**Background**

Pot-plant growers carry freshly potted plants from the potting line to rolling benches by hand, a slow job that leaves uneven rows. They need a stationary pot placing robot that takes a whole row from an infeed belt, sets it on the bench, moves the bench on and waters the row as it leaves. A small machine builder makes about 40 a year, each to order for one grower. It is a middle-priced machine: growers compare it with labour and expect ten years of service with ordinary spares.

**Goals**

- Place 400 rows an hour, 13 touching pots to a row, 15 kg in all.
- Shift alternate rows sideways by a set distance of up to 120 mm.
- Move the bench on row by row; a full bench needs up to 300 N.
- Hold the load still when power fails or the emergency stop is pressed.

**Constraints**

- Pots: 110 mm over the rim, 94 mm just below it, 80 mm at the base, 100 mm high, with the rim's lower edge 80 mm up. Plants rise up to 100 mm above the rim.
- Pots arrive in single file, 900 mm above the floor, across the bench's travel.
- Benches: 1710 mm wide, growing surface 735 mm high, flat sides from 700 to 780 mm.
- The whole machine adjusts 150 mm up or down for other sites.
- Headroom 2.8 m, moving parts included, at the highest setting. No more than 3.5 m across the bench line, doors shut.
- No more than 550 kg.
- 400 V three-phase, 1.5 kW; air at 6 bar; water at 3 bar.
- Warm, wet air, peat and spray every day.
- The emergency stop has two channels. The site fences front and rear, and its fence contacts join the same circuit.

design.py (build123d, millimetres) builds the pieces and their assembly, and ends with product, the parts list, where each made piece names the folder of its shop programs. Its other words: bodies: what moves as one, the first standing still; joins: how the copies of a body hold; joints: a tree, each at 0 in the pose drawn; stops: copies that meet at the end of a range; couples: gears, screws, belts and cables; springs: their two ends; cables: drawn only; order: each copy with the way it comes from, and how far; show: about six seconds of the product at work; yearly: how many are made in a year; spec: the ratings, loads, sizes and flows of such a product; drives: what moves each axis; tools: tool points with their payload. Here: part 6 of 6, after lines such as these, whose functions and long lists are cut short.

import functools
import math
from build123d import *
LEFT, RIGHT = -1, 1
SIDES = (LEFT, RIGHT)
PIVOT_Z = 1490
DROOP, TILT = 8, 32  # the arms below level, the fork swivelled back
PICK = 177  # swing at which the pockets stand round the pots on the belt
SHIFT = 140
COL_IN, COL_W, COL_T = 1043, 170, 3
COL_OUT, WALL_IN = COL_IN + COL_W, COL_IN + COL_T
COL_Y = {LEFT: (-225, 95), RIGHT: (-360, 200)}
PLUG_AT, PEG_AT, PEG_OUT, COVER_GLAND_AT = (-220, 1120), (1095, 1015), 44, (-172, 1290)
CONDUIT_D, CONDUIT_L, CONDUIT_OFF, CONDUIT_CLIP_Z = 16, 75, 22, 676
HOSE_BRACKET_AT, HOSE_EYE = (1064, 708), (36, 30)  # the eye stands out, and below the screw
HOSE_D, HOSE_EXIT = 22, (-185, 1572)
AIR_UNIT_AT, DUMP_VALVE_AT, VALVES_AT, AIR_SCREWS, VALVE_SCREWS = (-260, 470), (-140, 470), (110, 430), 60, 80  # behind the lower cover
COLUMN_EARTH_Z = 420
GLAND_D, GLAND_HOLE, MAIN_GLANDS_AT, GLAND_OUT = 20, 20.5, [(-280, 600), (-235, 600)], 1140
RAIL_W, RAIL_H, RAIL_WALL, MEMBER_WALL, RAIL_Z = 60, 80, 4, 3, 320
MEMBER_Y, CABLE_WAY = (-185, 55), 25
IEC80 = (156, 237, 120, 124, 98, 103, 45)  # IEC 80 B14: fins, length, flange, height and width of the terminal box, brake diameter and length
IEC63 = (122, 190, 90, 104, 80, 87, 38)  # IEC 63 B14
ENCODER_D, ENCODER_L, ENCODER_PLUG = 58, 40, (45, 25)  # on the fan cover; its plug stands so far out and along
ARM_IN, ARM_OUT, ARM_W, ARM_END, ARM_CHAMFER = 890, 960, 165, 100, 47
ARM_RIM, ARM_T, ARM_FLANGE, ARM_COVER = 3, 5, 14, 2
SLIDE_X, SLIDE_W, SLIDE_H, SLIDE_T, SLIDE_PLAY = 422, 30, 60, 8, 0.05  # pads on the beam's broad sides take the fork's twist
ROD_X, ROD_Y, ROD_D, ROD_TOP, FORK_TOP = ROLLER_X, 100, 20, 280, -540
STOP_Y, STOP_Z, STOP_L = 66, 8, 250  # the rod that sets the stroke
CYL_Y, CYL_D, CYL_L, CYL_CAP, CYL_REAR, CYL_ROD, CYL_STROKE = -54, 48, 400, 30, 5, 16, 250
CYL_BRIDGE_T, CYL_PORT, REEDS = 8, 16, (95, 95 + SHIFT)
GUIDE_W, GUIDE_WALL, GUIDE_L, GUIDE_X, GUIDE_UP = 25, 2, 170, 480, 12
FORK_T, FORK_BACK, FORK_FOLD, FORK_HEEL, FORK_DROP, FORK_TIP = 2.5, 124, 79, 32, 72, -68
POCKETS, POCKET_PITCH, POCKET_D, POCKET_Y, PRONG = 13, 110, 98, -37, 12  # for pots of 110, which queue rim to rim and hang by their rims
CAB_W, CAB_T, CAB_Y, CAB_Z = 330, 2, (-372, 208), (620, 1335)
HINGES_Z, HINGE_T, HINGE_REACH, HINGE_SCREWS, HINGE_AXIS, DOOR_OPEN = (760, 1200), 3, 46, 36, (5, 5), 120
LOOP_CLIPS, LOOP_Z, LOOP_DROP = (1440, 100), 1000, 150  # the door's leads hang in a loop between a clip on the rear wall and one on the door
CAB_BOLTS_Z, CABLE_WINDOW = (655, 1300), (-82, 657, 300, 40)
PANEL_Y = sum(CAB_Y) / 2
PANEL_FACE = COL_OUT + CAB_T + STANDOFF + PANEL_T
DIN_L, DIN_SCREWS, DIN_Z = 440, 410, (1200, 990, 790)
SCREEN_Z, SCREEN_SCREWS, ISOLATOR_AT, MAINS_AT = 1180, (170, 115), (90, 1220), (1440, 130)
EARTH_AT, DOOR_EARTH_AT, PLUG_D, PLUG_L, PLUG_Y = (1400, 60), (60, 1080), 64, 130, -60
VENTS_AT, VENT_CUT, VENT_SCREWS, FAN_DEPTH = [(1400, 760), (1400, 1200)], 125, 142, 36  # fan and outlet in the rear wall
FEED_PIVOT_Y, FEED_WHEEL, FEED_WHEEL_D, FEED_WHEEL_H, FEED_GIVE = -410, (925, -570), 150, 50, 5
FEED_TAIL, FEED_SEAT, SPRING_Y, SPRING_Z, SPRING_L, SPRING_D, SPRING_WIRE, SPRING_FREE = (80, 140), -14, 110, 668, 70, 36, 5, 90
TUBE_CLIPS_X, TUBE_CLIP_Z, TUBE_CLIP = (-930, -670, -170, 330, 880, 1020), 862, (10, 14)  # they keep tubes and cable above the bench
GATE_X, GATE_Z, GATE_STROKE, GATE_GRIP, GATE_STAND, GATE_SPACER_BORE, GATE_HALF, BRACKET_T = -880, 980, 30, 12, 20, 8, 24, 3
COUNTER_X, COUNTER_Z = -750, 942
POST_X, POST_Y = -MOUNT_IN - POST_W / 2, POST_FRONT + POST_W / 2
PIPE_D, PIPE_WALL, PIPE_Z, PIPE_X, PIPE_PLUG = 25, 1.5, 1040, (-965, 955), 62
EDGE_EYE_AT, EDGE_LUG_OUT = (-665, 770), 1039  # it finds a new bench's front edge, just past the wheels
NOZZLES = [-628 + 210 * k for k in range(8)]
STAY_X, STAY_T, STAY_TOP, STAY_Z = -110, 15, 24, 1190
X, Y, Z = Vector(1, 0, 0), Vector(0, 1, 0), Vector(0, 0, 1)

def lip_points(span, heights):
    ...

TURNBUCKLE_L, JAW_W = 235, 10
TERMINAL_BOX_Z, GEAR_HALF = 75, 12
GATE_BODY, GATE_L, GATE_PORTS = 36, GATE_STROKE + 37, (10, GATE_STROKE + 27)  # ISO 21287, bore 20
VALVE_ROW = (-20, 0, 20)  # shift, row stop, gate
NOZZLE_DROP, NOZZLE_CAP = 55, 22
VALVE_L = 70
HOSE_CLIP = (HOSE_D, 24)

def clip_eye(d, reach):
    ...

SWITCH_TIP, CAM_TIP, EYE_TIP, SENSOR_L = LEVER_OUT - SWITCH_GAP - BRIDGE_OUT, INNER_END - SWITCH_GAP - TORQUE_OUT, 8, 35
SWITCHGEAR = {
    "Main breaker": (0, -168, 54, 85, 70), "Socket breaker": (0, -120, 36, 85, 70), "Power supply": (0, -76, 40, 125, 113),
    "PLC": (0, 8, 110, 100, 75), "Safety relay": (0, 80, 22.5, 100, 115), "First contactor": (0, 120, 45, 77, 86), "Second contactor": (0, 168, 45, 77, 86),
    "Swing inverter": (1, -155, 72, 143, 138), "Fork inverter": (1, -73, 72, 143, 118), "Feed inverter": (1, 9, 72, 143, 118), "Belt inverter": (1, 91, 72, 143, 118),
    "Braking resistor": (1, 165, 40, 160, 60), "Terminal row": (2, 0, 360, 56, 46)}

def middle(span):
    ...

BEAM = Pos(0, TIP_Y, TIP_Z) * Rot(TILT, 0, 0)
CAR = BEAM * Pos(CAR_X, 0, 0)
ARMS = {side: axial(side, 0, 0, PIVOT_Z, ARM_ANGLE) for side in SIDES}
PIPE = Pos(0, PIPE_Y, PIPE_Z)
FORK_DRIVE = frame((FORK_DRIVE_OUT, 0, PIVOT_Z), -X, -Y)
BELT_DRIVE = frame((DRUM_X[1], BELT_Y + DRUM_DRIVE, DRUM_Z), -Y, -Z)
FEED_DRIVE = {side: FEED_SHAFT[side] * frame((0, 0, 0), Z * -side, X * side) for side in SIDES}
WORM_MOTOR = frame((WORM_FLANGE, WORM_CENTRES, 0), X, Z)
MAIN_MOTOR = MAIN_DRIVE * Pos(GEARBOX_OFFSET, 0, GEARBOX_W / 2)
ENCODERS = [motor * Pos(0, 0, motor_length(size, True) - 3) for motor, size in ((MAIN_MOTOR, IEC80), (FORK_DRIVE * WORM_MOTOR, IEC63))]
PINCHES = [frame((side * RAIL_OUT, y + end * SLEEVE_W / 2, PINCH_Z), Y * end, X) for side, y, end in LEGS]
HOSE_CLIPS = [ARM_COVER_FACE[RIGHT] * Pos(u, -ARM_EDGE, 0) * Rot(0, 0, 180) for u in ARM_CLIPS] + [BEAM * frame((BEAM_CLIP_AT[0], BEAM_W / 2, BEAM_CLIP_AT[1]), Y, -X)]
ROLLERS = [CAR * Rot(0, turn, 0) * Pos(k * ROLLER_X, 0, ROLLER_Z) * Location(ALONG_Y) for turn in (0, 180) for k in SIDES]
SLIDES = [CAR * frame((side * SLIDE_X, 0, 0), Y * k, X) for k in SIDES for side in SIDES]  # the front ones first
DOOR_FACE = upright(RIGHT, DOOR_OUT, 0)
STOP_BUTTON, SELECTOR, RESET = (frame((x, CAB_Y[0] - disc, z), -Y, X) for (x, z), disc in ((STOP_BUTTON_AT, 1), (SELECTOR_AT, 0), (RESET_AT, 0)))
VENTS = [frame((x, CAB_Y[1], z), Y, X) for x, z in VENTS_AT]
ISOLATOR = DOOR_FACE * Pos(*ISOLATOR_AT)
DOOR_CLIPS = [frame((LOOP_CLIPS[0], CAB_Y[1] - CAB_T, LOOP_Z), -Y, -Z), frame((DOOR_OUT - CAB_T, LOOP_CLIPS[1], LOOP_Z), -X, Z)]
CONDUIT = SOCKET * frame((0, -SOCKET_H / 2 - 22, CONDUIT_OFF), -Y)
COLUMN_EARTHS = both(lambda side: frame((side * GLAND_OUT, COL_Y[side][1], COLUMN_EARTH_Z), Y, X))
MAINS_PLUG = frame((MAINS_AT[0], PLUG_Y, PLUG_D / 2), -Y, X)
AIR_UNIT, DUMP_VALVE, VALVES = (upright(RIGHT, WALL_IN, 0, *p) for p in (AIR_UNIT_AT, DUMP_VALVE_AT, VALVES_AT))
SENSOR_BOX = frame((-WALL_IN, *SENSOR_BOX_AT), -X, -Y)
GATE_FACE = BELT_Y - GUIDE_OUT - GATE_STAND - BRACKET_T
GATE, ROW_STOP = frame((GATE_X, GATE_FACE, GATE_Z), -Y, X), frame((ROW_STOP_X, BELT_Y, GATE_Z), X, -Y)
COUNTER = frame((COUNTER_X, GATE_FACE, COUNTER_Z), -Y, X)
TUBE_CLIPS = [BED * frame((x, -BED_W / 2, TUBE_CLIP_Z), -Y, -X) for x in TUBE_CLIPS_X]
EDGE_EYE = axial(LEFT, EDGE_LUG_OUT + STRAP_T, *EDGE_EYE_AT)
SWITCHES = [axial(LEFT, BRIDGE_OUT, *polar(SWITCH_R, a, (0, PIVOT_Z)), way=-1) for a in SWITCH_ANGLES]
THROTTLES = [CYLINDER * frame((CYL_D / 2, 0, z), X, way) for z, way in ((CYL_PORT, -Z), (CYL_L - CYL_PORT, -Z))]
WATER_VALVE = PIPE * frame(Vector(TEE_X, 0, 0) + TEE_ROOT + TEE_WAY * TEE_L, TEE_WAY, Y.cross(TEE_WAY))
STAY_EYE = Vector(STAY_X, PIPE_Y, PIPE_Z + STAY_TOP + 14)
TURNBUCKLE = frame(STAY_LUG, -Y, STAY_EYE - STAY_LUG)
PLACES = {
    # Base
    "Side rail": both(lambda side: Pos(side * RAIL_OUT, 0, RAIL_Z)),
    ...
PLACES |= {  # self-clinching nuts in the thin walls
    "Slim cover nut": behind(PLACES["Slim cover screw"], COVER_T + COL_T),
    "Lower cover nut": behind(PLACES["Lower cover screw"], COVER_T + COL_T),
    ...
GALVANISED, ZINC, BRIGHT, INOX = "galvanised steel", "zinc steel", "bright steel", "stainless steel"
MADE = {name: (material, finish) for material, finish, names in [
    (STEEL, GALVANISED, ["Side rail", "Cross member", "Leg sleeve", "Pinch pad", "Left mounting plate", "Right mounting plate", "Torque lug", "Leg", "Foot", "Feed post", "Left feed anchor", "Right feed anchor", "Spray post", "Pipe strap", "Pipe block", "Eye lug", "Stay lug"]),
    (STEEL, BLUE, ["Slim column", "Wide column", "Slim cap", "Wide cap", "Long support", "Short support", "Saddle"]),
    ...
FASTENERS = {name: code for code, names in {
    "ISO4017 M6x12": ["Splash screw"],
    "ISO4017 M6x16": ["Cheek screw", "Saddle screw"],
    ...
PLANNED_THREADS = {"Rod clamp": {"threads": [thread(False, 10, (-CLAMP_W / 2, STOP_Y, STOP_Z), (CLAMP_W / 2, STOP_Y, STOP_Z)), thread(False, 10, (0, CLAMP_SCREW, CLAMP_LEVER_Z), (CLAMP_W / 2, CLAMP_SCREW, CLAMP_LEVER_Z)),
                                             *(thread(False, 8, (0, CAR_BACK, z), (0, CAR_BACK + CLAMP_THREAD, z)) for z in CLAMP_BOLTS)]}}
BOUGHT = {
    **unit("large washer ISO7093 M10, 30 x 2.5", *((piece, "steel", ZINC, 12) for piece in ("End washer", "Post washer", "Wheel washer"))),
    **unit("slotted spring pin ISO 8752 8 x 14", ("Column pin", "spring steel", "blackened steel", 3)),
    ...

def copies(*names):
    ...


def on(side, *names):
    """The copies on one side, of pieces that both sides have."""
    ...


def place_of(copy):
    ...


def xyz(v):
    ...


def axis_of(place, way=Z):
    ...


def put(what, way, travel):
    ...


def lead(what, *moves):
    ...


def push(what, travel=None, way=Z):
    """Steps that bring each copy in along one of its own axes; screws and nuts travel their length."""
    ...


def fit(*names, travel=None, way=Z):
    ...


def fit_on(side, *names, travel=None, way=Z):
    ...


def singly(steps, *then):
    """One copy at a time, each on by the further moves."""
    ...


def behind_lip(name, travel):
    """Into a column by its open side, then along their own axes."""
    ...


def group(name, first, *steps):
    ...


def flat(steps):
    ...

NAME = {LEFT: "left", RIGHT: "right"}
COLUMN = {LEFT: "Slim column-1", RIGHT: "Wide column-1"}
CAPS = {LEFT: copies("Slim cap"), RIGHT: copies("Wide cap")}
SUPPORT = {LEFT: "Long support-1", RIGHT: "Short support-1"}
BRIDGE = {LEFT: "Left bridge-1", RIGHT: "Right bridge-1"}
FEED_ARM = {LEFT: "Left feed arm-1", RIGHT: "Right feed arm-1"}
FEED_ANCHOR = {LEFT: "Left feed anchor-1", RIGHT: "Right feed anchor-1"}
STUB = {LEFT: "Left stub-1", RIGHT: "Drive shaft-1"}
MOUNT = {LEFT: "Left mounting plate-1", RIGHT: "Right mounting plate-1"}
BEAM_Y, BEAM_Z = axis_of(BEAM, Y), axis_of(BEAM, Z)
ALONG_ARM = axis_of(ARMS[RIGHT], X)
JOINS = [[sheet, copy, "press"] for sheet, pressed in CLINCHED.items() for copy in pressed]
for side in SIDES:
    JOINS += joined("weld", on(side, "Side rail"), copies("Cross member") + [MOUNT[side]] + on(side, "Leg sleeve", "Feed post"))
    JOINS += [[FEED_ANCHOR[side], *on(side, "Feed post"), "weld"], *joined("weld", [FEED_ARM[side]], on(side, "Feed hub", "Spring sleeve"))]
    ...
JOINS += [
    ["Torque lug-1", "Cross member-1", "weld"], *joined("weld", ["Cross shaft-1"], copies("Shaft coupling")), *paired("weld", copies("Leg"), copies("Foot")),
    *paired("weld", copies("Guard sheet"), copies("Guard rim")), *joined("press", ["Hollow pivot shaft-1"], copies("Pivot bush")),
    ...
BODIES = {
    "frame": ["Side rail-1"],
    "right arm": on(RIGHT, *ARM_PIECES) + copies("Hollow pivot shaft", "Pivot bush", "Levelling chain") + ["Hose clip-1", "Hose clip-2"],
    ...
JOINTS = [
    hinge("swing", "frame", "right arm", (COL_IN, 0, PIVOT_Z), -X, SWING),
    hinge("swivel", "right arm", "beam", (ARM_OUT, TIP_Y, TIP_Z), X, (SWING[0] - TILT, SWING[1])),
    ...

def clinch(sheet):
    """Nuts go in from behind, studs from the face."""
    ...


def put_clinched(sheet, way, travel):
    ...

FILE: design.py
def base_steps():
    return [
        {"put": ["Side rail-1"]}, put(copies("Cross member"), X, 50), put("Side rail-2", X, 50),
        put(copies("Leg sleeve")[::2], -Y, 50), put(copies("Leg sleeve")[1::2], Y, 50),
        fit("Pinch pad", travel=20), [put(MOUNT[side], X * side, 50) for side in SIDES], put("Torque lug-1", Z, 150),
        put(copies("Feed post"), Z, 50), put(list(FEED_ANCHOR.values()), Z, 120),
        group("post", "Spray post-1", put("Pipe strap-1", -Y, 50), put(["Stay lug-1", "Pipe block-1"], X, 20), put("Eye lug-1", Y, 20)), put("@post", -X, 40),
        [group(f"foot {k}", f"Levelling foot-{k}", put(f"Foot nut-{k}", Z, 70)) for k in range(1, 5)],
        [[group(f"leg {k}", f"Foot-{k}", put(f"Leg-{k}", Z, 30), put(f"@foot {k}", -Z, 60)), put(f"@leg {k}", -Z, 380)] for k in range(1, 5)], fit("Leg bolt", "Leg nut"),
        [[group(f"pinch {k}", f"Pinch bolt-{k}", push([f"Pinch nut-{k}"], 35, -Z)), put(f"@pinch {k}", axis_of(place), 30)] for k, place in enumerate(PINCHES, 1)],
        [group(f"{NAME[side]} stub", STUB[side], put(on(side, "Coupling key"), Z, 20)) for side in SIDES],
        group("cross shaft", "Cross shaft-1", fit("Shaft coupling", travel=20), [put(f"@{NAME[side]} stub", X * side, 80) for side in SIDES], fit("Coupling screw"),
              put("Gearbox key-1", Z, 20), put(copies("Main gearbox", "Main motor", "Main encoder", "Main output"), X, 600),
              [put(on(side, "Shaft bearing", "Shaft bearing ring"), X * side, 130) for side in SIDES], fit("Shaft grub screw")),
        put("@cross shaft", Z, 380), fit("Torque bolt"),
        [lead(copy, axis_of(place) * 28, Y * place.position.Y, Z * 300) for copy, place in zip(copies("Shaft bearing bolt"), PLACES["Shaft bearing bolt"])]]


def column_steps(side):
    out = X * side
    return [
        group(f"{NAME[side]} column", COLUMN[side], clinch(COLUMN[side]), put_clinched(CAPS[side][0], Z, 50), put_clinched(CAPS[side][1], -Z, 50), put(SUPPORT[side], Y, 30), put(on(side, "Saddle"), Z, 30)),
        put(f"@{NAME[side]} column", out, 100), singly(fit_on(side, "Column bolt"), Z * 60, out * 200), fit_on(side, "Column pin", travel=200),
        push([f"Earth stud-{3 + (side == RIGHT)}"]), singly(push([f"Earth nut-{3 + (side == RIGHT)}"], 55), out * 120), fit("Hose grommet", travel=15, way=-Z) if side == RIGHT else [],
        [lead(copy, out * 100, Y * math.copysign(30, -y), out * 120) for copy, y in zip(on(side, "Cable sleeve"), MEMBER_Y)],
        lead(on(side, "Bearing plate"), out * 30, (0, -20, -25), out * 170), put(on(side, "Wall bearing", "Wall bearing ring"), -out, 60), singly(fit_on(side, "Wall bearing bolt"), -out * 100), fit_on(side, "Wall pin", travel=80),
        group(f"{NAME[side]} guard", on(side, "Guard sheet"), put(on(side, "Guard rim"), out, 20)),
        put(on(side, "Guard spacer"), -out, 20), put(f"@{NAME[side]} guard", -out, 80), fit_on(side, "Guard screw")]


def arm_group(side):
    out = X * side
    return group(f"{NAME[side]} arm", on(side, "Arm plate"), put(on(side, "Arm hub"), out, 40), put(on(side, "Bearing pad"), out, 20),
                 [push([rim], 30, Y) for rim in on(side, "Arm rim")], put(on(side, "Arm flange"), -out, 20), put(on(side, "Tip bearing", "Tip bearing ring"), out, 30), fit_on(side, "Tip bearing bolt"),
                 fit_on(side, "Rim screw"), put(on(side, "Arm gasket"), -out, 20))


def beam_steps():
    return [
        group("carriage", "Carriage-1", fit("Roller ear", travel=30, way=Y),
              put(copies("Roller cheek"), BEAM_Z, 40), put(copies("Pad plate"), -BEAM_Y, 110), put(copies("Pad bridge", "Cylinder bridge", "Guide bridge"), -BEAM_Y, 60), put("Hose guide-1", X, 30), fit("Guide liner", travel=200), put(copies("Rod clamp"), BEAM_Y, 30), fit("Clamp bolt"),
              put("Stop rod-1", -X, 30), put("Stop lock nut-1", -X, STOP_L), put("Stop jam nut-1", -X, STOP_L), put("Stop nut-1", -X, STOP_L)),
        group("anchor", "Anchor plate-1", put("Anchor gusset-1", -BEAM_Y, 20)),
        arm_group(LEFT), arm_group(RIGHT),
        group("cylinder", copies("Cylinder body", "Cylinder barrel", "Reed switch", "Piston rod"), put("Rod end-1", -X, 30), fit("Throttle", travel=15), put("@anchor", -BEAM_Z, 20), fit("Rod end bolt", "Rod end nut")),
        [group(f"roller {k}", f"Roller-{k}", push([f"Roller axle-{k}"], 60)) for k in range(1, 5)],
        group("swinging frame", "Beam-1", fit("Beam plate", "Journal", travel=30), put("@carriage", X, 1800),
              [put(f"@roller {k}", axis_of(place, Y), 60) for k, place in enumerate(ROLLERS, 1)], fit("Roller bolt", "Roller nut"),
              [lead(copy, X * math.copysign(SLIDE_W + 15, -place.position.X), axis_of(place) * 60) for copy, place in zip(copies("Slide pad"), SLIDES)], fit("Slide screw", "Slide nut", travel=40),
              lead("Stop plate-1", BEAM_Y * 0.3, -X * 180, BEAM_Y * 60), put("Stop nut-2", -X, 30), put("Stop jam nut-2", -X, 30),
              put("@cylinder", -BEAM_Y, 80), fit("Anchor bolt", "Cylinder bolt"), fit("Arm seal", travel=160),
              push(["Level key-2"], 20), put(copies("Journal sprocket", "Journal bush"), X, 130),
              [put(f"@{NAME[side]} arm", X * side, 140) for side in SIDES], fit("Tip grub screw")),
        put("@swinging frame", Z, 900)]


def pivot_steps(side):
    out = X * side
    shaft = "Left pivot shaft-1" if side == LEFT else "@hollow pivot"
    return [
        [] if side == LEFT else group("hollow pivot", "Hollow pivot shaft-1", fit("Pivot bush", travel=30)),
        put(shaft, out, 320), put(on(side, "Hub key"), -out, 120), fit_on(side, "Hub screw", "Wall grub screw"),
        [lead(on(side, name), Z * 20, -Y * 5, out * 200) for name in ("Wheel key", "Pinion key")],
        lead(on(side, "Chain wheel", "Wheel bush"), out * 133, -Y * 30, out * 60), put(on(side, "Pinion", "Pinion bush"), out, 180),
        {"put": on(side, "Main chain"), "in_place": "wound"},  # laid on open, then closed with a connecting link
        group(f"{NAME[side]} bridge", BRIDGE[side], put(on(side, "Bridge bearing", "Bridge bearing ring"), -out, 30), fit_on(side, "Bridge bearing bolt", "Bridge grub screw"), fit_on(side, "Bridge pin", travel=70),
              fit("Proximity switch", travel=25) if side == LEFT else [], put(on(side, "Stop block"), out, 20), fit_on(side, "Block screw")),
        put(on(side, "Bridge spacer"), out, 170), put(f"@{NAME[side]} bridge", out, 140), fit_on(side, "Bridge bolt", "Block bolt"),
        group(f"{NAME[side]} lever", on(side, "Stop lever"), [put(list(pair), axis_of(place_of(pair[0])), 20) for pair in zip(on(side, "Buffer"), on(side, "Buffer stud"))], fit_on(side, "Lever screw")),
        put(f"@{NAME[side]} lever", out, 60)]


def fork_drive_steps():
    return [
        put("Inner shaft-1", X, 440), singly(push(["Level key-1"], 12), -X * 60), put(copies("Inner sprocket", "Inner bush"), -X, 70), {"put": copies("Levelling chain"), "in_place": "wound"},
        push(["Long key-1"], 20), put(copies("Torque spacer"), X, 60),
        group("fork drive", copies("Fork gearbox", "Fork motor", "Fork encoder", "Fork output"), put("Torque plate-1", X, 20), fit("Fork gearbox screw"), fit("Swivel switch", travel=25)),
        put("@fork drive", X, 130), fit("Torque plate bolt"), fit("Lever cap", "Switch lever", "End washer", travel=20), fit("End bolt"),
        [[lead(on(side, name), -X * side * (ARM_COVER + 0.2), ALONG_ARM * k * 120) for name, k in (("Arm cover", -1), ("Tip cover", 1))] for side in SIDES], fit("Hose clip", travel=40), singly(fit("Arm cover screw")), fit("Clip screw"),
        [[group(f"{NAME[side]} hanger", on(side, "Rod foot"), put(on(side, "Hanger rod"), BEAM_Z, 20)), put(f"@{NAME[side]} hanger", -BEAM_Z, 330)] for side in SIDES],
        fit("Clamping lever", travel=50), put("Fork-1", -BEAM_Z, 30), fit("Fork screw", "Fork nut")]


def feed_steps(side):
    return [
        group(f"{NAME[side]} feed", FEED_ARM[side], put(on(side, "Feed hub"), Z, 60), fit_on(side, "Spring sleeve", travel=20), fit_on(side, "Feed spring", travel=80), fit_on(side, "Feed bush", travel=30), put(on(side, "Feed gearbox", "Feed motor", "Feed output"), -Z, 90), fit_on(side, "Feed gearbox screw"),
              fit_on(side, "Feed key", travel=20), put(on(side, "Feed wheel", "Feed tyre"), Z, 60), fit_on(side, "Wheel washer", travel=10), fit_on(side, "Wheel bolt")),
        lead(f"@{NAME[side]} feed", Z * 55, Y * 35, Z * 90), fit_on(side, "Post washer", travel=10), fit_on(side, "Post end bolt"),
        fit_on(side, "Spring bolt", "Spring nut")]


def belt_steps():
    cheek = lambda k: group(f"cheek {k}", f"Bearing cheek-{k}", push([f"Drum bearing-{k}", f"Drum bearing ring-{k}"], 20), [push(copies(name)[2 * k - 2:2 * k]) for name in ("Drum bearing bolt", "Drum bearing nut")])
    screws = copies("Cheek screw")
    return [
        cheek(1), cheek(2), cheek(3),
        group("belt drive", copies("Belt gearbox", "Belt motor", "Belt output"), put("Drive cheek-1", -Y, 20), fit("Belt gearbox screw")),
        group("drive drum", "Drive drum-1", put("Drum key-1", Z, 20)),
        [group(name, bracket, put(copies(*cylinder), axis_of(place), 50), push(copies("Gate screw")[2 * k:2 * k + 2]), put([f"Pot pad-{k + 1}", f"Pad facing-{k + 1}"], -axis_of(place), 20), more)
         for k, (name, bracket, cylinder, place, more) in enumerate([("gate", "Gate bracket-1", ("Gate cylinder", "Gate rod"), GATE, fit("Pot counter", travel=25)), ("row stop", "Row stop-1", ("Row stop cylinder", "Row stop rod"), ROW_STOP, [])])],
        group("infeed", "Belt bed-1", clinch("Belt bed-1"), put(["@cheek 1"], -Y, 20), put(["@cheek 3"], -Y, 20), push(screws[0:2] + screws[4:6]), put("Idle drum-1", Y, 70), put("@drive drum", Y, 70),
              {"put": ["Belt-1"], "in_place": "wound"},  # the endless belt is slipped over the slack drums from the open side
              put("@cheek 2", Y, 60), put("@belt drive", Y, 120), push(screws[2:4] + screws[6:8]), fit("Drum grub screw"),
              [lead(copy, -Z * 36, axis_of(place_of(copy), X) * 25, -Z * 80) for copy in copies("Drum cover")], fit("Drum cover screw"), fit("Tube clip", travel=20), fit("Tube clip screw"),
              fit("Guide spacer", travel=10), fit("Guide rail", travel=30, way=-Y), fit("Guide screw"), fit("Gate spacer", travel=10), put("@gate", -Y, 40), fit("Gate bracket screw"),
              put("@row stop", -Y, 110), put("Gate anvil-1", Y, 20), fit("Bracket screw")),
        put("@infeed", Z, 80), fit("Saddle screw")]


def spray_steps():
    x_of = lambda copy: place_of(copy).position.X
    slide_on = lambda copy, end: put([copy] + [copy.replace("Nozzle", "Nozzle cap")] * copy.startswith("Nozzle"), X * (2 * end - 1), round(abs(PIPE_X[end] - x_of(copy))) + 160)
    return [
        fit("Tube plug", "Leg plug", "Edge eye", travel=30),
        group("spray pipe", "Spray pipe-1", slide_on("Stay clamp-1", 0), put("Pipe plug-1", -X, 20), put("Pipe cap-1", X, 20),
              [slide_on(copy, x_of(copy) > STAY_X) for copy in sorted(copies("Saddle tee", "Pipe hanger", "Nozzle"), key=lambda copy: abs(x_of(copy) - STAY_X))],
              fit("Eye bolt", "Water valve", travel=20), put(copies("Near splash plate"), -X, 15), put(copies("Far splash plate"), -X, 15), fit("Splash screw")),
        put("@spray pipe", Z, 60), fit("Strap screw"), fit("Turnbuckle", travel=40, way=X), fit("Jaw screw", "Jaw nut"), put("Hose bracket-1", -Y, 20), fit("Hose bracket screw"), put("Bracket grommet-1", -Z, 15)]


def electric_steps():
    return [
        put(copies("Socket box", "Socket lid"), -Y, 20), behind_lip("Socket screw", 50), fit("Conduit clip", travel=20), fit("Conduit screw", travel=35), fit("Conduit", travel=50),
        group("peg", "Peg-1", put("Peg nut-1", Y, 35)), put("@peg", -Y, 25), singly(push(["Peg nut-2"], 50), X * 200),
        push(copies("Gland")[:-2], 25), singly(push(copies("Gland")[-2:], 200), Z * 1600), fit("Blanking plug", travel=25), behind_lip("Gland nut", 50),
        fit("Sensor box", "Air unit", "Dump valve", "Valve block", travel=190), fit("Wall nut", travel=190), fit("Bench eye", travel=45, way=-Z),
        group("gear panel", "Gear panel-1", clinch("Gear panel-1"), fit("DIN rail", travel=20), fit("Rail screw"), fit(*SWITCHGEAR, travel=20)),
        group("cabinet", "Cabinet-1", clinch("Cabinet-1"), put_clinched("Cabinet top-1", Z, 50), put_clinched("Cabinet floor-1", -Z, 50), put("Window grommet-1", -X, 15),
              fit("Standoff", travel=20), fit("Standoff nut"), push(["Earth stud-1"]), push(["Earth nut-1"], 25), fit("Filter fan", "Outlet filter", travel=50), singly(fit("Vent screw", travel=70), X * 260),
              fit("Front screw"), singly(push(["Loop clip-1"], 60) + push(["Loop nut-1"], 60), X * 160)),
        put("@cabinet", X, 130),
        [lead(copy, X * 25, Y * math.copysign(50, -y), Z * math.copysign(25, middle(CAB_Z) - z), X * 400) for copy, (y, z) in zip(copies("Cabinet bolt"), lip_points(COL_Y[RIGHT], CAB_BOLTS_Z))],
        [lead(copy, -X * 25, Y * math.copysign(50, -y), Z * math.copysign(75, z - middle(CAB_Z)), X * 400) for copy, (y, z) in zip(copies("Cabinet nut"), lip_points(COL_Y[RIGHT], CAB_BOLTS_Z))],
        put("@gear panel", X, 340), fit("Panel screw"),
        put("Stop disc-1", -Y, 10), [put(copies(*parts), -Y, 60) for parts in (("Stop button", "Stop head"), ("Selector", "Selector knob"), ("Reset button", "Reset cap"))], fit("Button nut", travel=48),
        fit("Mains gland", "Mains gland nut", travel=20), put("Mains plug-1", X, 200),
        group("door", "Cabinet door-1", clinch("Cabinet door-1"), put("Touch panel-1", X, 20), fit("Screen screw"), put(copies("Isolator", "Isolator handle"), X, 60), fit("Isolator nut", travel=55), push(["Earth stud-2"]), push(["Earth nut-2"], 25),
              push(["Loop clip-2"], 25), push(["Loop nut-2"], 25), [put([f"Door lock-{k}", f"Lock insert-{k}"], X, 30) for k in (1, 2)], fit("Lock nut", travel=30), fit("Lock tongue", travel=30, way=-Z), fit("Tongue screw")),
        put("Door gasket-1", X, 20), lead("@door", Y * 17, X * 70),
        [put([f"Door hinge-{k}", f"Hinge leaf-{k}"], X, 70) for k in (1, 2)], fit("Hinge screw"),
        put("Lower cover-1", X, 20), fit("Lower cover screw"), put("Drive hood-1", X, 160), fit("Hood screw"),
        group("slim cover", "Louvred cover-1", fit("Cover gland", "Cover gland nut", travel=20)), put("@slim cover", -X, 30), fit("Slim cover screw")]


def spot(place, x=0, y=0, z=0):
    return (place * Pos(x, y, z)).position


def laid(d, finish, *corners, body="frame"):
    """A cable along straight runs, each corner rounded as widely as its runs allow, up to five diameters."""
    line = [Vector(p) for p in corners]
    line = [p for p, before in zip(line, [None] + line) if before is None or (p - before).length > 0.01]
    runs = [b - a for a, b in zip(line, line[1:])]
    room = [run.length / (1 if k in (0, len(runs) - 1) else 2) - 0.5 for k, run in enumerate(runs)]
    through = [(line[0], runs[0])]
    for k, (a, b) in enumerate(zip(runs, runs[1:])):
        cut = min(5 * d, room[k], room[k + 1])
        through += [(line[k + 1] - a.normalized() * cut, a), (line[k + 1] + b.normalized() * cut, b)]
    return {"d": d, "finish": finish, "through": [[body, xyz(p), xyz(way.normalized())] for p, way in through + [(line[-1], runs[-1])]]}


def slung(d, finish, *points):
    """A cable that hangs free through (body, point) or (body, point, direction)."""
    line = [Vector(p[1]) for p in points]
    ways = [Vector(p[2]) if len(p) > 2 else (b - p[1]).normalized() + (Vector(p[1]) - a).normalized() for p, a, b in zip(points, line[:1] + line, line[1:] + line[-1:])]
    return {"d": d, "finish": finish, "through": [[p[0], xyz(p[1]), xyz(way.normalized())] for p, way in zip(points, ways)]}


def spliced(first, *more):
    """One cable from several lengths."""
    return {**first, "through": [point for length in (first, *more) for point in length["through"]]}


LEAD_GREY, LEAD_BLACK, TUBE_BLUE, EARTH_GREEN = "grey plastic", "black rubber", "#2f7fe0 plastic", "#6fae2c plastic"
TERMINALS_Z, WINDOW_Z, RISER_X = DIN_Z[2] - SWITCHGEAR["Terminal row"][3] / 2, CABLE_WINDOW[1], 1165
WIRE_X = PANEL_FACE + 22
LANES_Z = (middle(DIN_Z[:2]) + 10, middle(DIN_Z[1:]) - 25, DIN_Z[0] + 100)


def terminal(y, x=RISER_X):
    """From the terminal row through the cabinet's back into the wide column."""
    return (WIRE_X, y, TERMINALS_Z), (WIRE_X, y, WINDOW_Z), (x, y, WINDOW_Z)


def clamp_of(name, end, along=0):
    """A terminal on the upper (1) or lower (-1) face of a device on the rails."""
    rail, y, _, high, _ = SWITCHGEAR[name]
    return Vector(WIRE_X, PANEL_Y + y + along, DIN_Z[rail] + end * high / 2)


def wire(d, start, end, lane, finish=LEAD_BLACK):
    return laid(d, finish, start, (start.X, start.Y, lane), (end.X, end.Y, lane), end)


def motor_lead(place, size, reach=70):
    """Into a motor's terminal box."""
    return [spot(place, 0, size[3] - 18, TERMINAL_BOX_Z + size[4] / 2 + 20 + z) for z in (reach, 0)]


def across(y, dz, out=RISER_X):
    """Through a cross member, from the wide column to the slim one."""
    return (out, y, RAIL_Z + dz), (-out, y, RAIL_Z + dz)


def through_gland(side, end, z, reach=70):
    """Out of a column by its front (0) or rear (1) wall."""
    return [(side * GLAND_OUT, COL_Y[side][end] + (2 * end - 1) * k, z) for k in (-reach, reach)]


def to_door(d, finish, offset, inside, on_door):
    """From the cabinet down through the clip on the rear wall, in a loop beside the hinges, and up through the clip on the door."""
    first, second = (place * Pos(clip_eye(*HOSE_CLIP)) for place in DOOR_CLIPS)
    a, b = first.position + Vector(*offset), second.position + Vector(*offset)
    radius = (b - a).length / 2
    straight = Z * (LOOP_DROP - radius)
    return spliced(laid(d, finish, *inside, a + Z * 90, a), slung(d, finish, ("frame", a - straight, -Z), ("frame", (a + b) / 2 - Z * LOOP_DROP, b - a), ("door", b - straight, Z)),
                   laid(d, finish, b, b + Z * 70, *on_door, body="door"))


def cabinet_wires():
    upper, lower, top = LANES_Z
    front, above = PANEL_FACE + 170, LOOP_Z + 90
    inverters = [name for name in SWITCHGEAR if name.endswith("inverter")]
    to_isolator = lambda up: (spot(ISOLATOR, 0, -90, -107 - up), spot(ISOLATOR, 0, up, -107 - up), spot(ISOLATOR, 0, up, -47))
    to_front = lambda end, lane: (end, (end.X, end.Y, lane), (front, end.Y, lane))
    from_button = lambda button, end, lane, y: laid(4, LEAD_BLACK, spot(button, z=-47), (button.position.X, y, button.position.Z), (front, y, lane), (front, end.Y, lane), (end.X, end.Y, lane), end)
    return [
        to_door(12, LEAD_BLACK, (-4, 2), [MAINS_PLUG.position, (*MAINS_AT, PLUG_D / 2), (*MAINS_AT, CAB_Z[0] + 200), (front, MAINS_AT[1], LOOP_Z - 60), (front, MAINS_AT[1], above)], to_isolator(0)),
        to_door(8, LEAD_BLACK, (6, 2), [*to_front(clamp_of("Main breaker", -1), upper - 15), (front, MAINS_AT[1] - 20, above)], to_isolator(5)),
        *(wire(d, clamp_of("Main breaker", 1, along), clamp_of(name, 1), top) for d, along, name in ((5, 18, "Socket breaker"), (5, 0, "Power supply"), (7, -18, "First contactor"))),
        wire(7, clamp_of("First contactor", -1, -8), clamp_of("Second contactor", -1, 12), upper + 10),
        *(laid(6, LEAD_BLACK, clamp_of("Second contactor", 1), (WIRE_X, PANEL_Y + 168, top), (WIRE_X + 120, PANEL_Y + 168, top), (WIRE_X + 120, clamp_of(name, 1).Y, upper), (WIRE_X, clamp_of(name, 1).Y, upper), clamp_of(name, 1)) for name in inverters),
        *(wire(7, clamp_of(name, -1), clamp_of("Terminal row", 1, SWITCHGEAR[name][1] + 40), lower) for name in inverters),
        *(wire(6, clamp_of(name, -1, -22), clamp_of("Terminal row", 1, SWITCHGEAR[name][1] + 18), lower - 10, LEAD_GREY) for name in inverters[:2]),  # encoders
        wire(5, clamp_of("Swing inverter", -1, 25), clamp_of("Braking resistor", -1), lower + 10),
        *(wire(4, clamp_of(a, -1, 6), clamp_of(b, -1, -6), upper + 5, TUBE_BLUE) for a, b in (("Power supply", "PLC"), ("PLC", "Safety relay"), ("Safety relay", "First contactor"), ("Safety relay", "Second contactor"))),
        *(wire(4, clamp_of("PLC", -1, 30), clamp_of(name, 1, 29), upper - 5, TUBE_BLUE) for name in inverters),
        *(laid(d, LEAD_GREY, start, (start.X, start.Y, upper), (start.X, PANEL_Y - 215, upper), (start.X, PANEL_Y - 215, lower), (start.X, PANEL_Y - 165, lower), clamp_of("Terminal row", 1, -165))
          for d, start in ((8, clamp_of("PLC", -1, -35)), (6, clamp_of("Safety relay", -1)), (6, clamp_of("Socket breaker", -1)))),
        from_button(STOP_BUTTON, clamp_of("Safety relay", 1, -5), top, CAB_Y[0] + 68), from_button(RESET, clamp_of("Safety relay", 1, 5), top, CAB_Y[0] + 80), from_button(SELECTOR, clamp_of("PLC", 1, -20), top, CAB_Y[0] + 80),
        laid(4, LEAD_BLACK, clamp_of("Power supply", -1, -8), (WIRE_X, PANEL_Y - 84, upper + 15), (VENTS_AT[0][0], PANEL_Y - 84, upper + 15), spot(VENTS[0], z=-FAN_DEPTH - 50) + Z * 150, spot(VENTS[0], z=-FAN_DEPTH - 50), spot(VENTS[0], z=-FAN_DEPTH)),
        to_door(6, LEAD_BLACK, (2, -6), [*to_front(clamp_of("PLC", 1, 20), top), (front, MAINS_AT[1] - 35, above)], [spot(DOOR_FACE, PANEL_Y + 90, SCREEN_Z - 40, -50), spot(DOOR_FACE, PANEL_Y, SCREEN_Z, -50), spot(DOOR_FACE, PANEL_Y, SCREEN_Z)]),
        laid(4, EARTH_GREEN, (*MAINS_AT, CAB_Z[0] + 60), (EARTH_AT[0], MAINS_AT[1] - 20, CAB_Z[0] + 90), (*EARTH_AT, CAB_Z[0] + 70), (*EARTH_AT, CAB_Z[0] + 20)),
        laid(4, EARTH_GREEN, *terminal(-5, 1185), (1185, 130, 520), (GLAND_OUT, 130, COLUMN_EARTH_Z), spot(COLUMN_EARTHS[1], z=-20)),
        laid(4, EARTH_GREEN, *terminal(MEMBER_Y[1] - 10, 1150), (1150, MEMBER_Y[1], 480), *across(MEMBER_Y[1], 7, 1150), (-1150, 10, RAIL_Z + 45), (-GLAND_OUT, 10, COLUMN_EARTH_Z), spot(COLUMN_EARTHS[0], z=-20)),
        laid(4, EARTH_GREEN, (*EARTH_AT, CAB_Z[0] + 20), (*EARTH_AT, TERMINALS_Z - 50), (WIRE_X, EARTH_AT[1] + 25, TERMINALS_Z - 50), (WIRE_X, EARTH_AT[1] + 25, TERMINALS_Z)),
        to_door(4, EARTH_GREEN, (-4, -7), [(*EARTH_AT, CAB_Z[0] + 20), (*EARTH_AT, above)], [spot(DOOR_FACE, *DOOR_EARTH_AT, -55), spot(DOOR_FACE, *DOOR_EARTH_AT, -20)])]


def motor_cables():
    (main_y, main_z), (count_y, _) = MAIN_GLANDS_AT
    main_plug, fork_plug = ([spot(place, 0, ENCODER_PLUG[0] + reach, ENCODER_PLUG[1]) for reach in (55, 0)] for place in ENCODERS)
    feed = {side: motor_lead(FEED_DRIVE[side] * WORM_MOTOR, IEC63) for side in SIDES}
    to_feed = lambda side: (*through_gland(side, 0, 470)[1:], (feed[side][0].X, feed[side][0].Y, 470), *feed[side])
    main, fork, belt = motor_lead(MAIN_MOTOR, IEC80), motor_lead(FORK_DRIVE * WORM_MOTOR, IEC63), motor_lead(BELT_DRIVE * WORM_MOTOR, IEC63)
    return [
        laid(11, LEAD_GREY, *terminal(-215), (RISER_X - 30, main_y, main_z), (main[0].X, main_y, main_z), *main),
        laid(6, LEAD_GREY, *terminal(-190, 1150), (RISER_X - 45, count_y, main_z), (main_plug[0].X, count_y, main_z), *main_plug),
        laid(6, LEAD_GREY, *terminal(-210, 1175), (1175, -300, WINDOW_Z + 140), (1175, -300, fork_plug[0].Z - 70), (fork_plug[0].X, fork_plug[0].Y + 25, fork_plug[0].Z - 70), *fork_plug),
        laid(9, LEAD_GREY, *terminal(-200, 1185), (1185, fork[0].Y, WINDOW_Z + 120), (1185, fork[0].Y, fork[0].Z - 80), *fork),
        laid(9, LEAD_GREY, *terminal(-170, GLAND_OUT), (GLAND_OUT, -170, 470), *to_feed(RIGHT)),
        laid(9, LEAD_GREY, *terminal(MEMBER_Y[0]), *across(MEMBER_Y[0], -4.5), (-RISER_X, MEMBER_Y[0] + 70, RAIL_Z + 80), (-GLAND_OUT, MEMBER_Y[0] + 70, 470), *to_feed(LEFT)),
        laid(9, LEAD_GREY, *terminal(20), (GLAND_OUT, 120, 640), through_gland(RIGHT, 1, 640, 110)[1], (belt[0].X, belt[0].Y - 110, belt[0].Z), *belt),
        spliced(laid(8, LEAD_GREY, *terminal(-150, 1150), (1150, MEMBER_Y[0], 480), *across(MEMBER_Y[0], 5, 1150), (-1150, MEMBER_Y[0] + 55, RAIL_Z + 90), (-GLAND_OUT, MEMBER_Y[0] + 55, 540), through_gland(LEFT, 0, 540, 30)[1]),
                slung(8, LEAD_GREY, ("frame", (10 - GLAND_OUT, COL_Y[LEFT][0] - 56, 570), (0.3, 0, 1)), ("frame", spot(CONDUIT, z=CONDUIT_L), Z), ("frame", CONDUIT.position, Z)))]


def sensor_cables():
    ports = [(spot(SENSOR_BOX, x, y, 62), spot(SENSOR_BOX, x, y, 28)) for x in (-12, 12) for y in (16, 0, -16)]
    tail = lambda place, reach=14: (spot(place, z=SENSOR_L), spot(place, z=SENSOR_L + reach))
    box_foot, eye = spot(SENSOR_BOX, 17, -25, 9), (TUBE_CLIPS[0] * Pos(clip_eye(*TUBE_CLIP))).position
    outside, rear = -COL_OUT - 55, COL_Y[LEFT][1] + 30
    coil = [spot(WATER_VALVE, 50, y, VALVE_L / 2) for y in (-15, -45)]
    coil = coil if coil[1].Y < coil[0].Y else [spot(WATER_VALVE, 50, y, VALVE_L / 2) for y in (15, 45)]
    return [
        laid(8, LEAD_GREY, *terminal(MEMBER_Y[1]), *across(MEMBER_Y[1], 0), (-RISER_X, box_foot.Y, 600), (box_foot.X, box_foot.Y, 1000), box_foot),
        *(laid(4, LEAD_BLACK, *tail(place), (-1106, port[0].Y, place.position.Z + math.copysign(6, place.position.Z - PIVOT_Z)), *port) for place, port in zip(SWITCHES, ports)),
        *(laid(4, LEAD_BLACK, *tail(place, 35), (1240, 95 + 8 * k, place.position.Z - 30), (1240, 95 + 8 * k, 1360), (1190, 95 + 8 * k, 1360), (1190, 95 + 8 * k, 860), *terminal(35 + 8 * k, 1190)[::-1])
          for k, place in enumerate(PLACES["Swivel switch"])),
        laid(6, LEAD_GREY, *tail(EDGE_EYE, 30), (-1108, POST_Y, EDGE_EYE_AT[1]), (-1080, POST_Y, 690), (-1080, POST_Y, 330), (-GLAND_OUT, POST_Y + 100, 330), through_gland(LEFT, 0, 330, 50)[0], (-GLAND_OUT + 20, ports[2][0].Y + 20, 640), (-GLAND_OUT + 20, ports[2][0].Y, ports[2][0].Z - 60), *ports[2]),
        *(laid(4, LEAD_BLACK, *tail(place, 50), *terminal(y)[::-1]) for place, y in zip(PLACES["Bench eye"], (-135, -125, 5))),
        laid(6, LEAD_GREY, *tail(COUNTER, 25), (COUNTER_X - 20, GATE_FACE - 60, eye.Z), (GATE_X - 10, GATE_FACE - 25, eye.Z - 9), eye + X * 40, eye - X * 45, (-GLAND_OUT, rear + 60, eye.Z), (-GLAND_OUT, rear, 950), (-GLAND_OUT, rear, 1200),
             (outside + 25, rear, 1250), (outside, COVER_GLAND_AT[0] + 80, 1275), (outside, *COVER_GLAND_AT), (-GLAND_OUT, *COVER_GLAND_AT), ports[4][0] - X * 25, ports[4][1]),
        laid(7, "light grey plastic", *coil, (coil[1].X + 10, coil[1].Y, 800), (-GLAND_OUT + 40, POST_Y - 45, 560), (-GLAND_OUT, POST_Y, 400), through_gland(LEFT, 0, 400, 110)[0], (-GLAND_OUT - 35, ports[5][0].Y, 600), (-GLAND_OUT - 35, ports[5][0].Y, 1150), *ports[5]),
        laid(6, LEAD_GREY, *terminal(-110), (RISER_X, VALVES_AT[0], 600), (RISER_X, VALVES_AT[0], VALVES_AT[1] + 55), spot(VALVES, 0, 55, 54)),
        laid(6, LEAD_GREY, *terminal(-120, WALL_IN + 60), spot(DUMP_VALVE, 10, 120, 30), spot(DUMP_VALVE, 10, 66, 30)),
        laid(4, LEAD_BLACK, *terminal(-100), (RISER_X - 25, AIR_UNIT_AT[0], WINDOW_Z - 100), (RISER_X - 25, *AIR_UNIT_AT), spot(AIR_UNIT, z=72))]

def hoses():
    on_arm = lambda u, t, out: spot(ARMS[RIGHT], u, t, out)
    on_beam = lambda *p: spot(BEAM, *p)
    clips = [spot(place, *clip_eye(*HOSE_CLIP)) for place in HOSE_CLIPS]
    start, loop_out, tip_out = Vector(WALL_IN + 40, *HOSE_EXIT), 995, 868
    end = clips[2] - X * 25
    guide = lambda x, dy, dz: on_beam(x, CYL_Y + dy, GUIDE_UP + dz)
    mouth = GUIDE_X + CYL_BRIDGE_T + GUIDE_L
    to_carriage = lambda dy, dz: (("beam", end + BEAM_Y * dy + BEAM_Z * dz, -X), ("beam", on_beam(725, 36 + dy, -35 + dz)), ("carriage", on_beam(705, -15, -62 + dz)), ("carriage", guide(mouth + 36, dy, dz - 25)),
                                  ("carriage", guide(mouth, dy, dz), -X), ("carriage", guide(GUIDE_X - 5, dy, dz), -X))
    port = [spot(place, 22, 0, 11) for place in THROTTLES]
    gate, stop = ([spot(place, 0, -GATE_BODY / 2 - 14, z) for z in GATE_PORTS] for place in (GATE, ROW_STOP))
    eye = spot(TUBE_CLIPS[-1], *clip_eye(*TUBE_CLIP))

    def to_belt(x, y, dy, dz, reach):
        """From a valve's port, out by the rear wall, and along the bed through its clips up to reach."""
        out = GLAND_OUT + dy
        return (spot(VALVES, x, y, 52), spot(VALVES, x, y, out - WALL_IN), (out, VALVES_AT[0] + x, 700 + dz), (out, 300 + dz, 700 + dz), (out - 30, 340 + dz, eye.Z + dz), eye + (35, dy, dz), (reach, eye.Y + dy, eye.Z + dz))

    tail = [spot(WATER_VALVE, z=VALVE_L + z) for z in (20, 95)]
    bracket_y = COL_Y[LEFT][0] - HOSE_EYE[0]
    return [
        slung(HOSE_D, "#1d191b rubber", ("frame", start, -X), ("frame", (COL_IN - 8, *HOSE_EXIT), -X), ("frame", (loop_out - 15, -90, 1596)), ("frame", (loop_out, 100, 1646)), ("frame", (loop_out, 258, 1510)), ("frame", (loop_out - 15, 200, 1400)),
              ("right arm", on_arm(-75, ARM_W / 2 + 28, 895)), ("right arm", clips[0], ALONG_ARM), ("right arm", clips[1], ALONG_ARM), ("right arm", (tip_out, -450, 1335)), ("right arm", (tip_out, -570, 1328)), ("right arm", (tip_out, -655, 1425)),
              ("beam", (tip_out - 4, -570, 1526)), ("beam", (tip_out - 4, -462, 1500)), ("beam", clips[2] + X * 12, -X), ("beam", end, -X)),
        slung(6, TUBE_BLUE, *to_carriage(-3.5, -2), ("carriage", port[0] + X * 60, -X), ("carriage", port[0], -X)),
        slung(6, TUBE_BLUE, *to_carriage(-1, 4.5), ("carriage", on_beam(CYL_REAR + 40, CYL_Y - 28, 22), -X), ("carriage", on_beam(-150, CYL_Y - 34, 4)), ("carriage", port[1] + X * 50, -X), ("carriage", port[1], -X)),
        *(slung(3, LEAD_BLACK, *to_carriage(4, -1), ("carriage", on_beam(CYL_REAR + 40, -24.5, 0), -X), ("carriage", on_beam(CYL_REAR - 20, -24.5, 8 * k), -X), ("carriage", on_beam(CYL_REAR - REEDS[0] - 20, -24.5, 8 * k), -X) if k else ("carriage", on_beam(CYL_REAR - 60, -25, 0), -X),
                ("carriage", on_beam(CYL_REAR - z + 14, -26, 0), -X)) for k, z in enumerate(REEDS)),
        *(laid(6, TUBE_BLUE, spot(VALVES, VALVE_ROW[0], y, 52), spot(VALVES, VALVE_ROW[0], y, 52 + reach), (WALL_IN + 52 + reach, HOSE_EXIT[0] + dy, 800), (WALL_IN + 52 + reach, HOSE_EXIT[0] + dy, HOSE_EXIT[1]), start + Y * dy) for y, reach, dy in ((15, 35, -4), (-15, 45, 4))),
        laid(4, LEAD_BLACK, *terminal(-90), (1155, HOSE_EXIT[0], 900), (1155, HOSE_EXIT[0], HOSE_EXIT[1] - 6), start - Z * 6),
        *(laid(4, TUBE_BLUE, *to_belt(VALVE_ROW[2], y, dy, -2, p.X + 50), (p.X, p.Y, eye.Z), p) for y, dy, p in zip((15, -15), (2, -2), gate)),
        *(laid(4, TUBE_BLUE, *to_belt(VALVE_ROW[1], y, dy, 2, p.X + 25), (p.X, eye.Y - 20, eye.Z + 20), (p.X, eye.Y - 20, p.Z + 30), p + Z * 30, p) for y, dy, p in zip((15, -15), (2, -2), stop)),
        laid(8, TUBE_BLUE, (GLAND_OUT, 420, 4), (GLAND_OUT, 290, 4), *through_gland(RIGHT, 1, 330, 90)[::-1], (1130, -240, 345), spot(AIR_UNIT, -75, -100, 30), spot(AIR_UNIT, -75, 14, 30), spot(AIR_UNIT, -21, 14, 30)),
        laid(8, TUBE_BLUE, spot(AIR_UNIT, 21, 14, 30), spot(DUMP_VALVE, -21, 14, 30)),
        laid(8, TUBE_BLUE, spot(DUMP_VALVE, 21, 14, 30), spot(DUMP_VALVE, 65, 14, 30), spot(DUMP_VALVE, 65, -145, 75), spot(VALVES, 0, -105, 75), spot(VALVES, 0, -105, 12), spot(VALVES, 0, -45, 12)),
        laid(19, "#3c4a3e rubber", *tail, (-HOSE_BRACKET_AT[0] + 30, -560, 810), (-HOSE_BRACKET_AT[0], bracket_y - 110, 800), (-HOSE_BRACKET_AT[0], bracket_y, 760), (-HOSE_BRACKET_AT[0], bracket_y, 10), (-HOSE_BRACKET_AT[0] - 250, bracket_y, 10)),
        laid(2.5, INOX, spot(TURNBUCKLE, TURNBUCKLE_L + 11), STAY_EYE - X * 12)]


# Supply, 1.5 kW in all
#   400 V, 3 phases with neutral and earth, 10 A: plug, isolator, main breaker, two contactors in series, four inverters.
#   230 V, 6 A: socket breaker to the double socket, by the front cross member.
#   24 V, 5 A: power supply to PLC, touch panel, safety relay, contactor coils, switches, valves and the filter fan.
#   Earth: mains core to the cabinet's stud, from there to door, terminals and both columns; base and belt by the earth cores of their motors. The studs' seats are bare.
# Drivers and inputs
#   Main motor, 1.9 A and 3 A peak, and its brake: swing inverter and its brake relay, 7 x 1.5 mm2; braking resistor on its chopper.
#   Fork motor, 0.6 A, and its brake: fork inverter and its brake relay, 7 x 1 mm2.
#   Main and fork encoder: their inverters, by screened cables. These run to the taught pick and place positions, and keep the ranges.
#   Two feed motors, 0.6 A each, and their encoders: feed inverter and PLC counter, hybrid cables; the left one by the front cross member.
#     The PLC lets them run only while the arms stand.
#   Belt motor, 0.6 A: belt inverter, 4 x 1.5 mm2.
#   Two swing limit switches, edge eye, pot counter and water valve: sensor box, multicore by the rear cross member, PLC.
#   Two swivel limit switches, three bench eyes, pressure switch, and two reed switches by the black hose: PLC inputs.
#   A limit switch also takes away its inverter's release in that direction, and the brake closes.
#   Air valves: PLC outputs. Each has two coils and stays as it is without current. Gate and row stop run at 2 bar.
#   Stop button: two channels to the safety relay, which drops both contactors and both coils of the dump valve: the brakes close,
#     and all three cylinders are vented and can be pushed back by hand. Loss of supply does the same. The reset button restarts it.
#   Touch panel, isolator and the door's earth lead: by the loop at the hinges.
#   Front and rear are open: the fence or light curtain of the site is wired into the same two channels.
CABLES = cabinet_wires() + motor_cables() + sensor_cables() + hoses()

product = {
    "name": "Swing-arm pot placing robot",
    "yearly": 40,
    "pieces": {
        **{name: {"folder": name.lower().replace(" ", "_"), "material": material, "finish": finish, **PLANNED_THREADS.get(name, {})} for name, (material, finish) in MADE.items()},
        **{name: {"bought": code, **({"finish": INOX} if code.startswith("ISO7380") else {})} for name, code in FASTENERS.items()},
        **BOUGHT},
    "bodies": BODIES,
    "joins": JOINS,
    "joints": JOINTS,
    "stops": [
        {"joint": "shift", "at": 0, "between": ["Stop nut-1", "Stop plate-1"]}, {"joint": "shift", "at": SHIFT, "between": ["Stop nut-2", "Stop plate-1"]},
        {"joint": "door", "at": 0, "between": ["Cabinet door-1", "Door gasket-1"]}, {"joint": "door", "at": DOOR_OPEN, "between": ["Hinge leaf-1", "Door hinge-1"]},
        *({"joint": f"{NAME[side]} feed give", "at": at, "between": [*on(side, piece), FEED_ANCHOR[side]]} for side in SIDES for at, piece in ((0, "Spring bolt"), (FEED_GIVE, "Spring sleeve")))],
    "couples": [
        {"follows": "cross shaft", "drive": "swing", "between": ["Pinion-2", "Chain wheel-2"], "belt": "Main chain-2"},
        {"follows": "left swing", "drive": "cross shaft", "between": ["Chain wheel-1", "Pinion-1"], "belt": "Main chain-1"},
        {"follows": "inner shaft", "drive": "swivel", "between": ["Inner sprocket-1", "Journal sprocket-1"], "belt": "Levelling chain-1"},
        {"follows": "idle drum", "drive": "infeed", "between": ["Idle drum-1", "Drive drum-1"], "belt": "Belt-1"}],
    "springs": [{"copy": copy, "from": [f"{NAME[side]} feed arm", xyz(place_of(copy).position)], "to": ["frame", xyz((place_of(copy) * Pos(0, 0, SPRING_L)).position)]} for side in SIDES for copy in on(side, "Feed spring")],
    "drives": [
        {"joint": "swing", "by": ["Main gearbox-1", "Main output-1"], "rated": 475, "peak": 710, "speed": 84, "brake": True},
        # The gearbox sets the rating; a full row, swivelled back, asks 68 N m
        {"joint": "swivel", "by": ["Fork gearbox-1", "Fork output-1"], "rated": 90, "peak": 150, "speed": 45, "brake": True, "with": "swing"},
        {"joint": "shift", "by": ["Cylinder body-1", "Piston rod-1"], "rated": 630, "peak": 750, "speed": 150},
        *({"joint": f"{NAME[side]} feed", "by": on(side, "Feed gearbox", "Feed output"), "rated": 45, "peak": 70, "speed": 135} for side in SIDES),
        {"joint": "infeed", "by": ["Belt gearbox-1", "Belt output-1"], "rated": 15, "peak": 25, "speed": 540},
        # At 2 bar, so as not to crush a pot; a full row pushes with 30 N on the slipping belt
        *({"joint": joint, "by": copies(*cylinder), "rated": 50, "peak": 63, "speed": 200} for joint, cylinder in (("gate", ("Gate cylinder", "Gate rod")), ("row stop", ("Row stop cylinder", "Row stop rod"))))],
    "tools": [{"on": "Fork-1", "at": xyz((CAR * Pos(0, POCKET_Y, FORK_TOP - FORK_DROP)).position), "payload_kg": 15}],
    "cables": CABLES,
    "order": flat([base_steps(), column_steps(LEFT), column_steps(RIGHT), beam_steps(), pivot_steps(LEFT), pivot_steps(RIGHT), fork_drive_steps(),
                   feed_steps(LEFT), feed_steps(RIGHT), belt_steps(), spray_steps(), electric_steps()]),
    "show": [
        {"move": {"swing": PICK, "swivel": PICK, "infeed": 750}, "seconds": 2.3},
        {"move": {"gate": GATE_GRIP, "infeed": 800}, "seconds": 0.1, "steady": True},
        {"move": {"infeed": 1000}, "seconds": 0.4},
        {"move": {"row stop": GATE_STROKE}, "seconds": 0.2},
        {"move": {"swivel": PICK - TILT}, "seconds": 0.8},
        {"move": {"swing": PICK - 20, "swivel": PICK - 20 - TILT}, "seconds": 0.4},
        {"move": {"swing": PICK - 32, "swivel": PICK - 32 - TILT, "gate": 0, "row stop": 0}, "seconds": 0.2, "steady": True},
        {"move": {"swing": 0, "swivel": -TILT, "shift": SHIFT, "infeed": 1950}, "seconds": 1.8},
        {"move": {"swivel": 0, "infeed": 2370}, "seconds": 0.8},
        {"move": {"shift": 0, "left feed": 85, "right feed": 85, "infeed": 2900}, "seconds": 1}],
    "spec": {"grams": 470000, "volts": 400, "watts": 1500,  # the mass is an estimate, with belt and spray bar
             "flows": [{"of": "water", "bar": 3, "in": xyz(spot(WATER_VALVE, z=VALVE_L + 20)), "out": xyz(spot(PIPE, NOZZLES[-1], 0, -NOZZLE_DROP - 8)), "bore": 5}]},
}
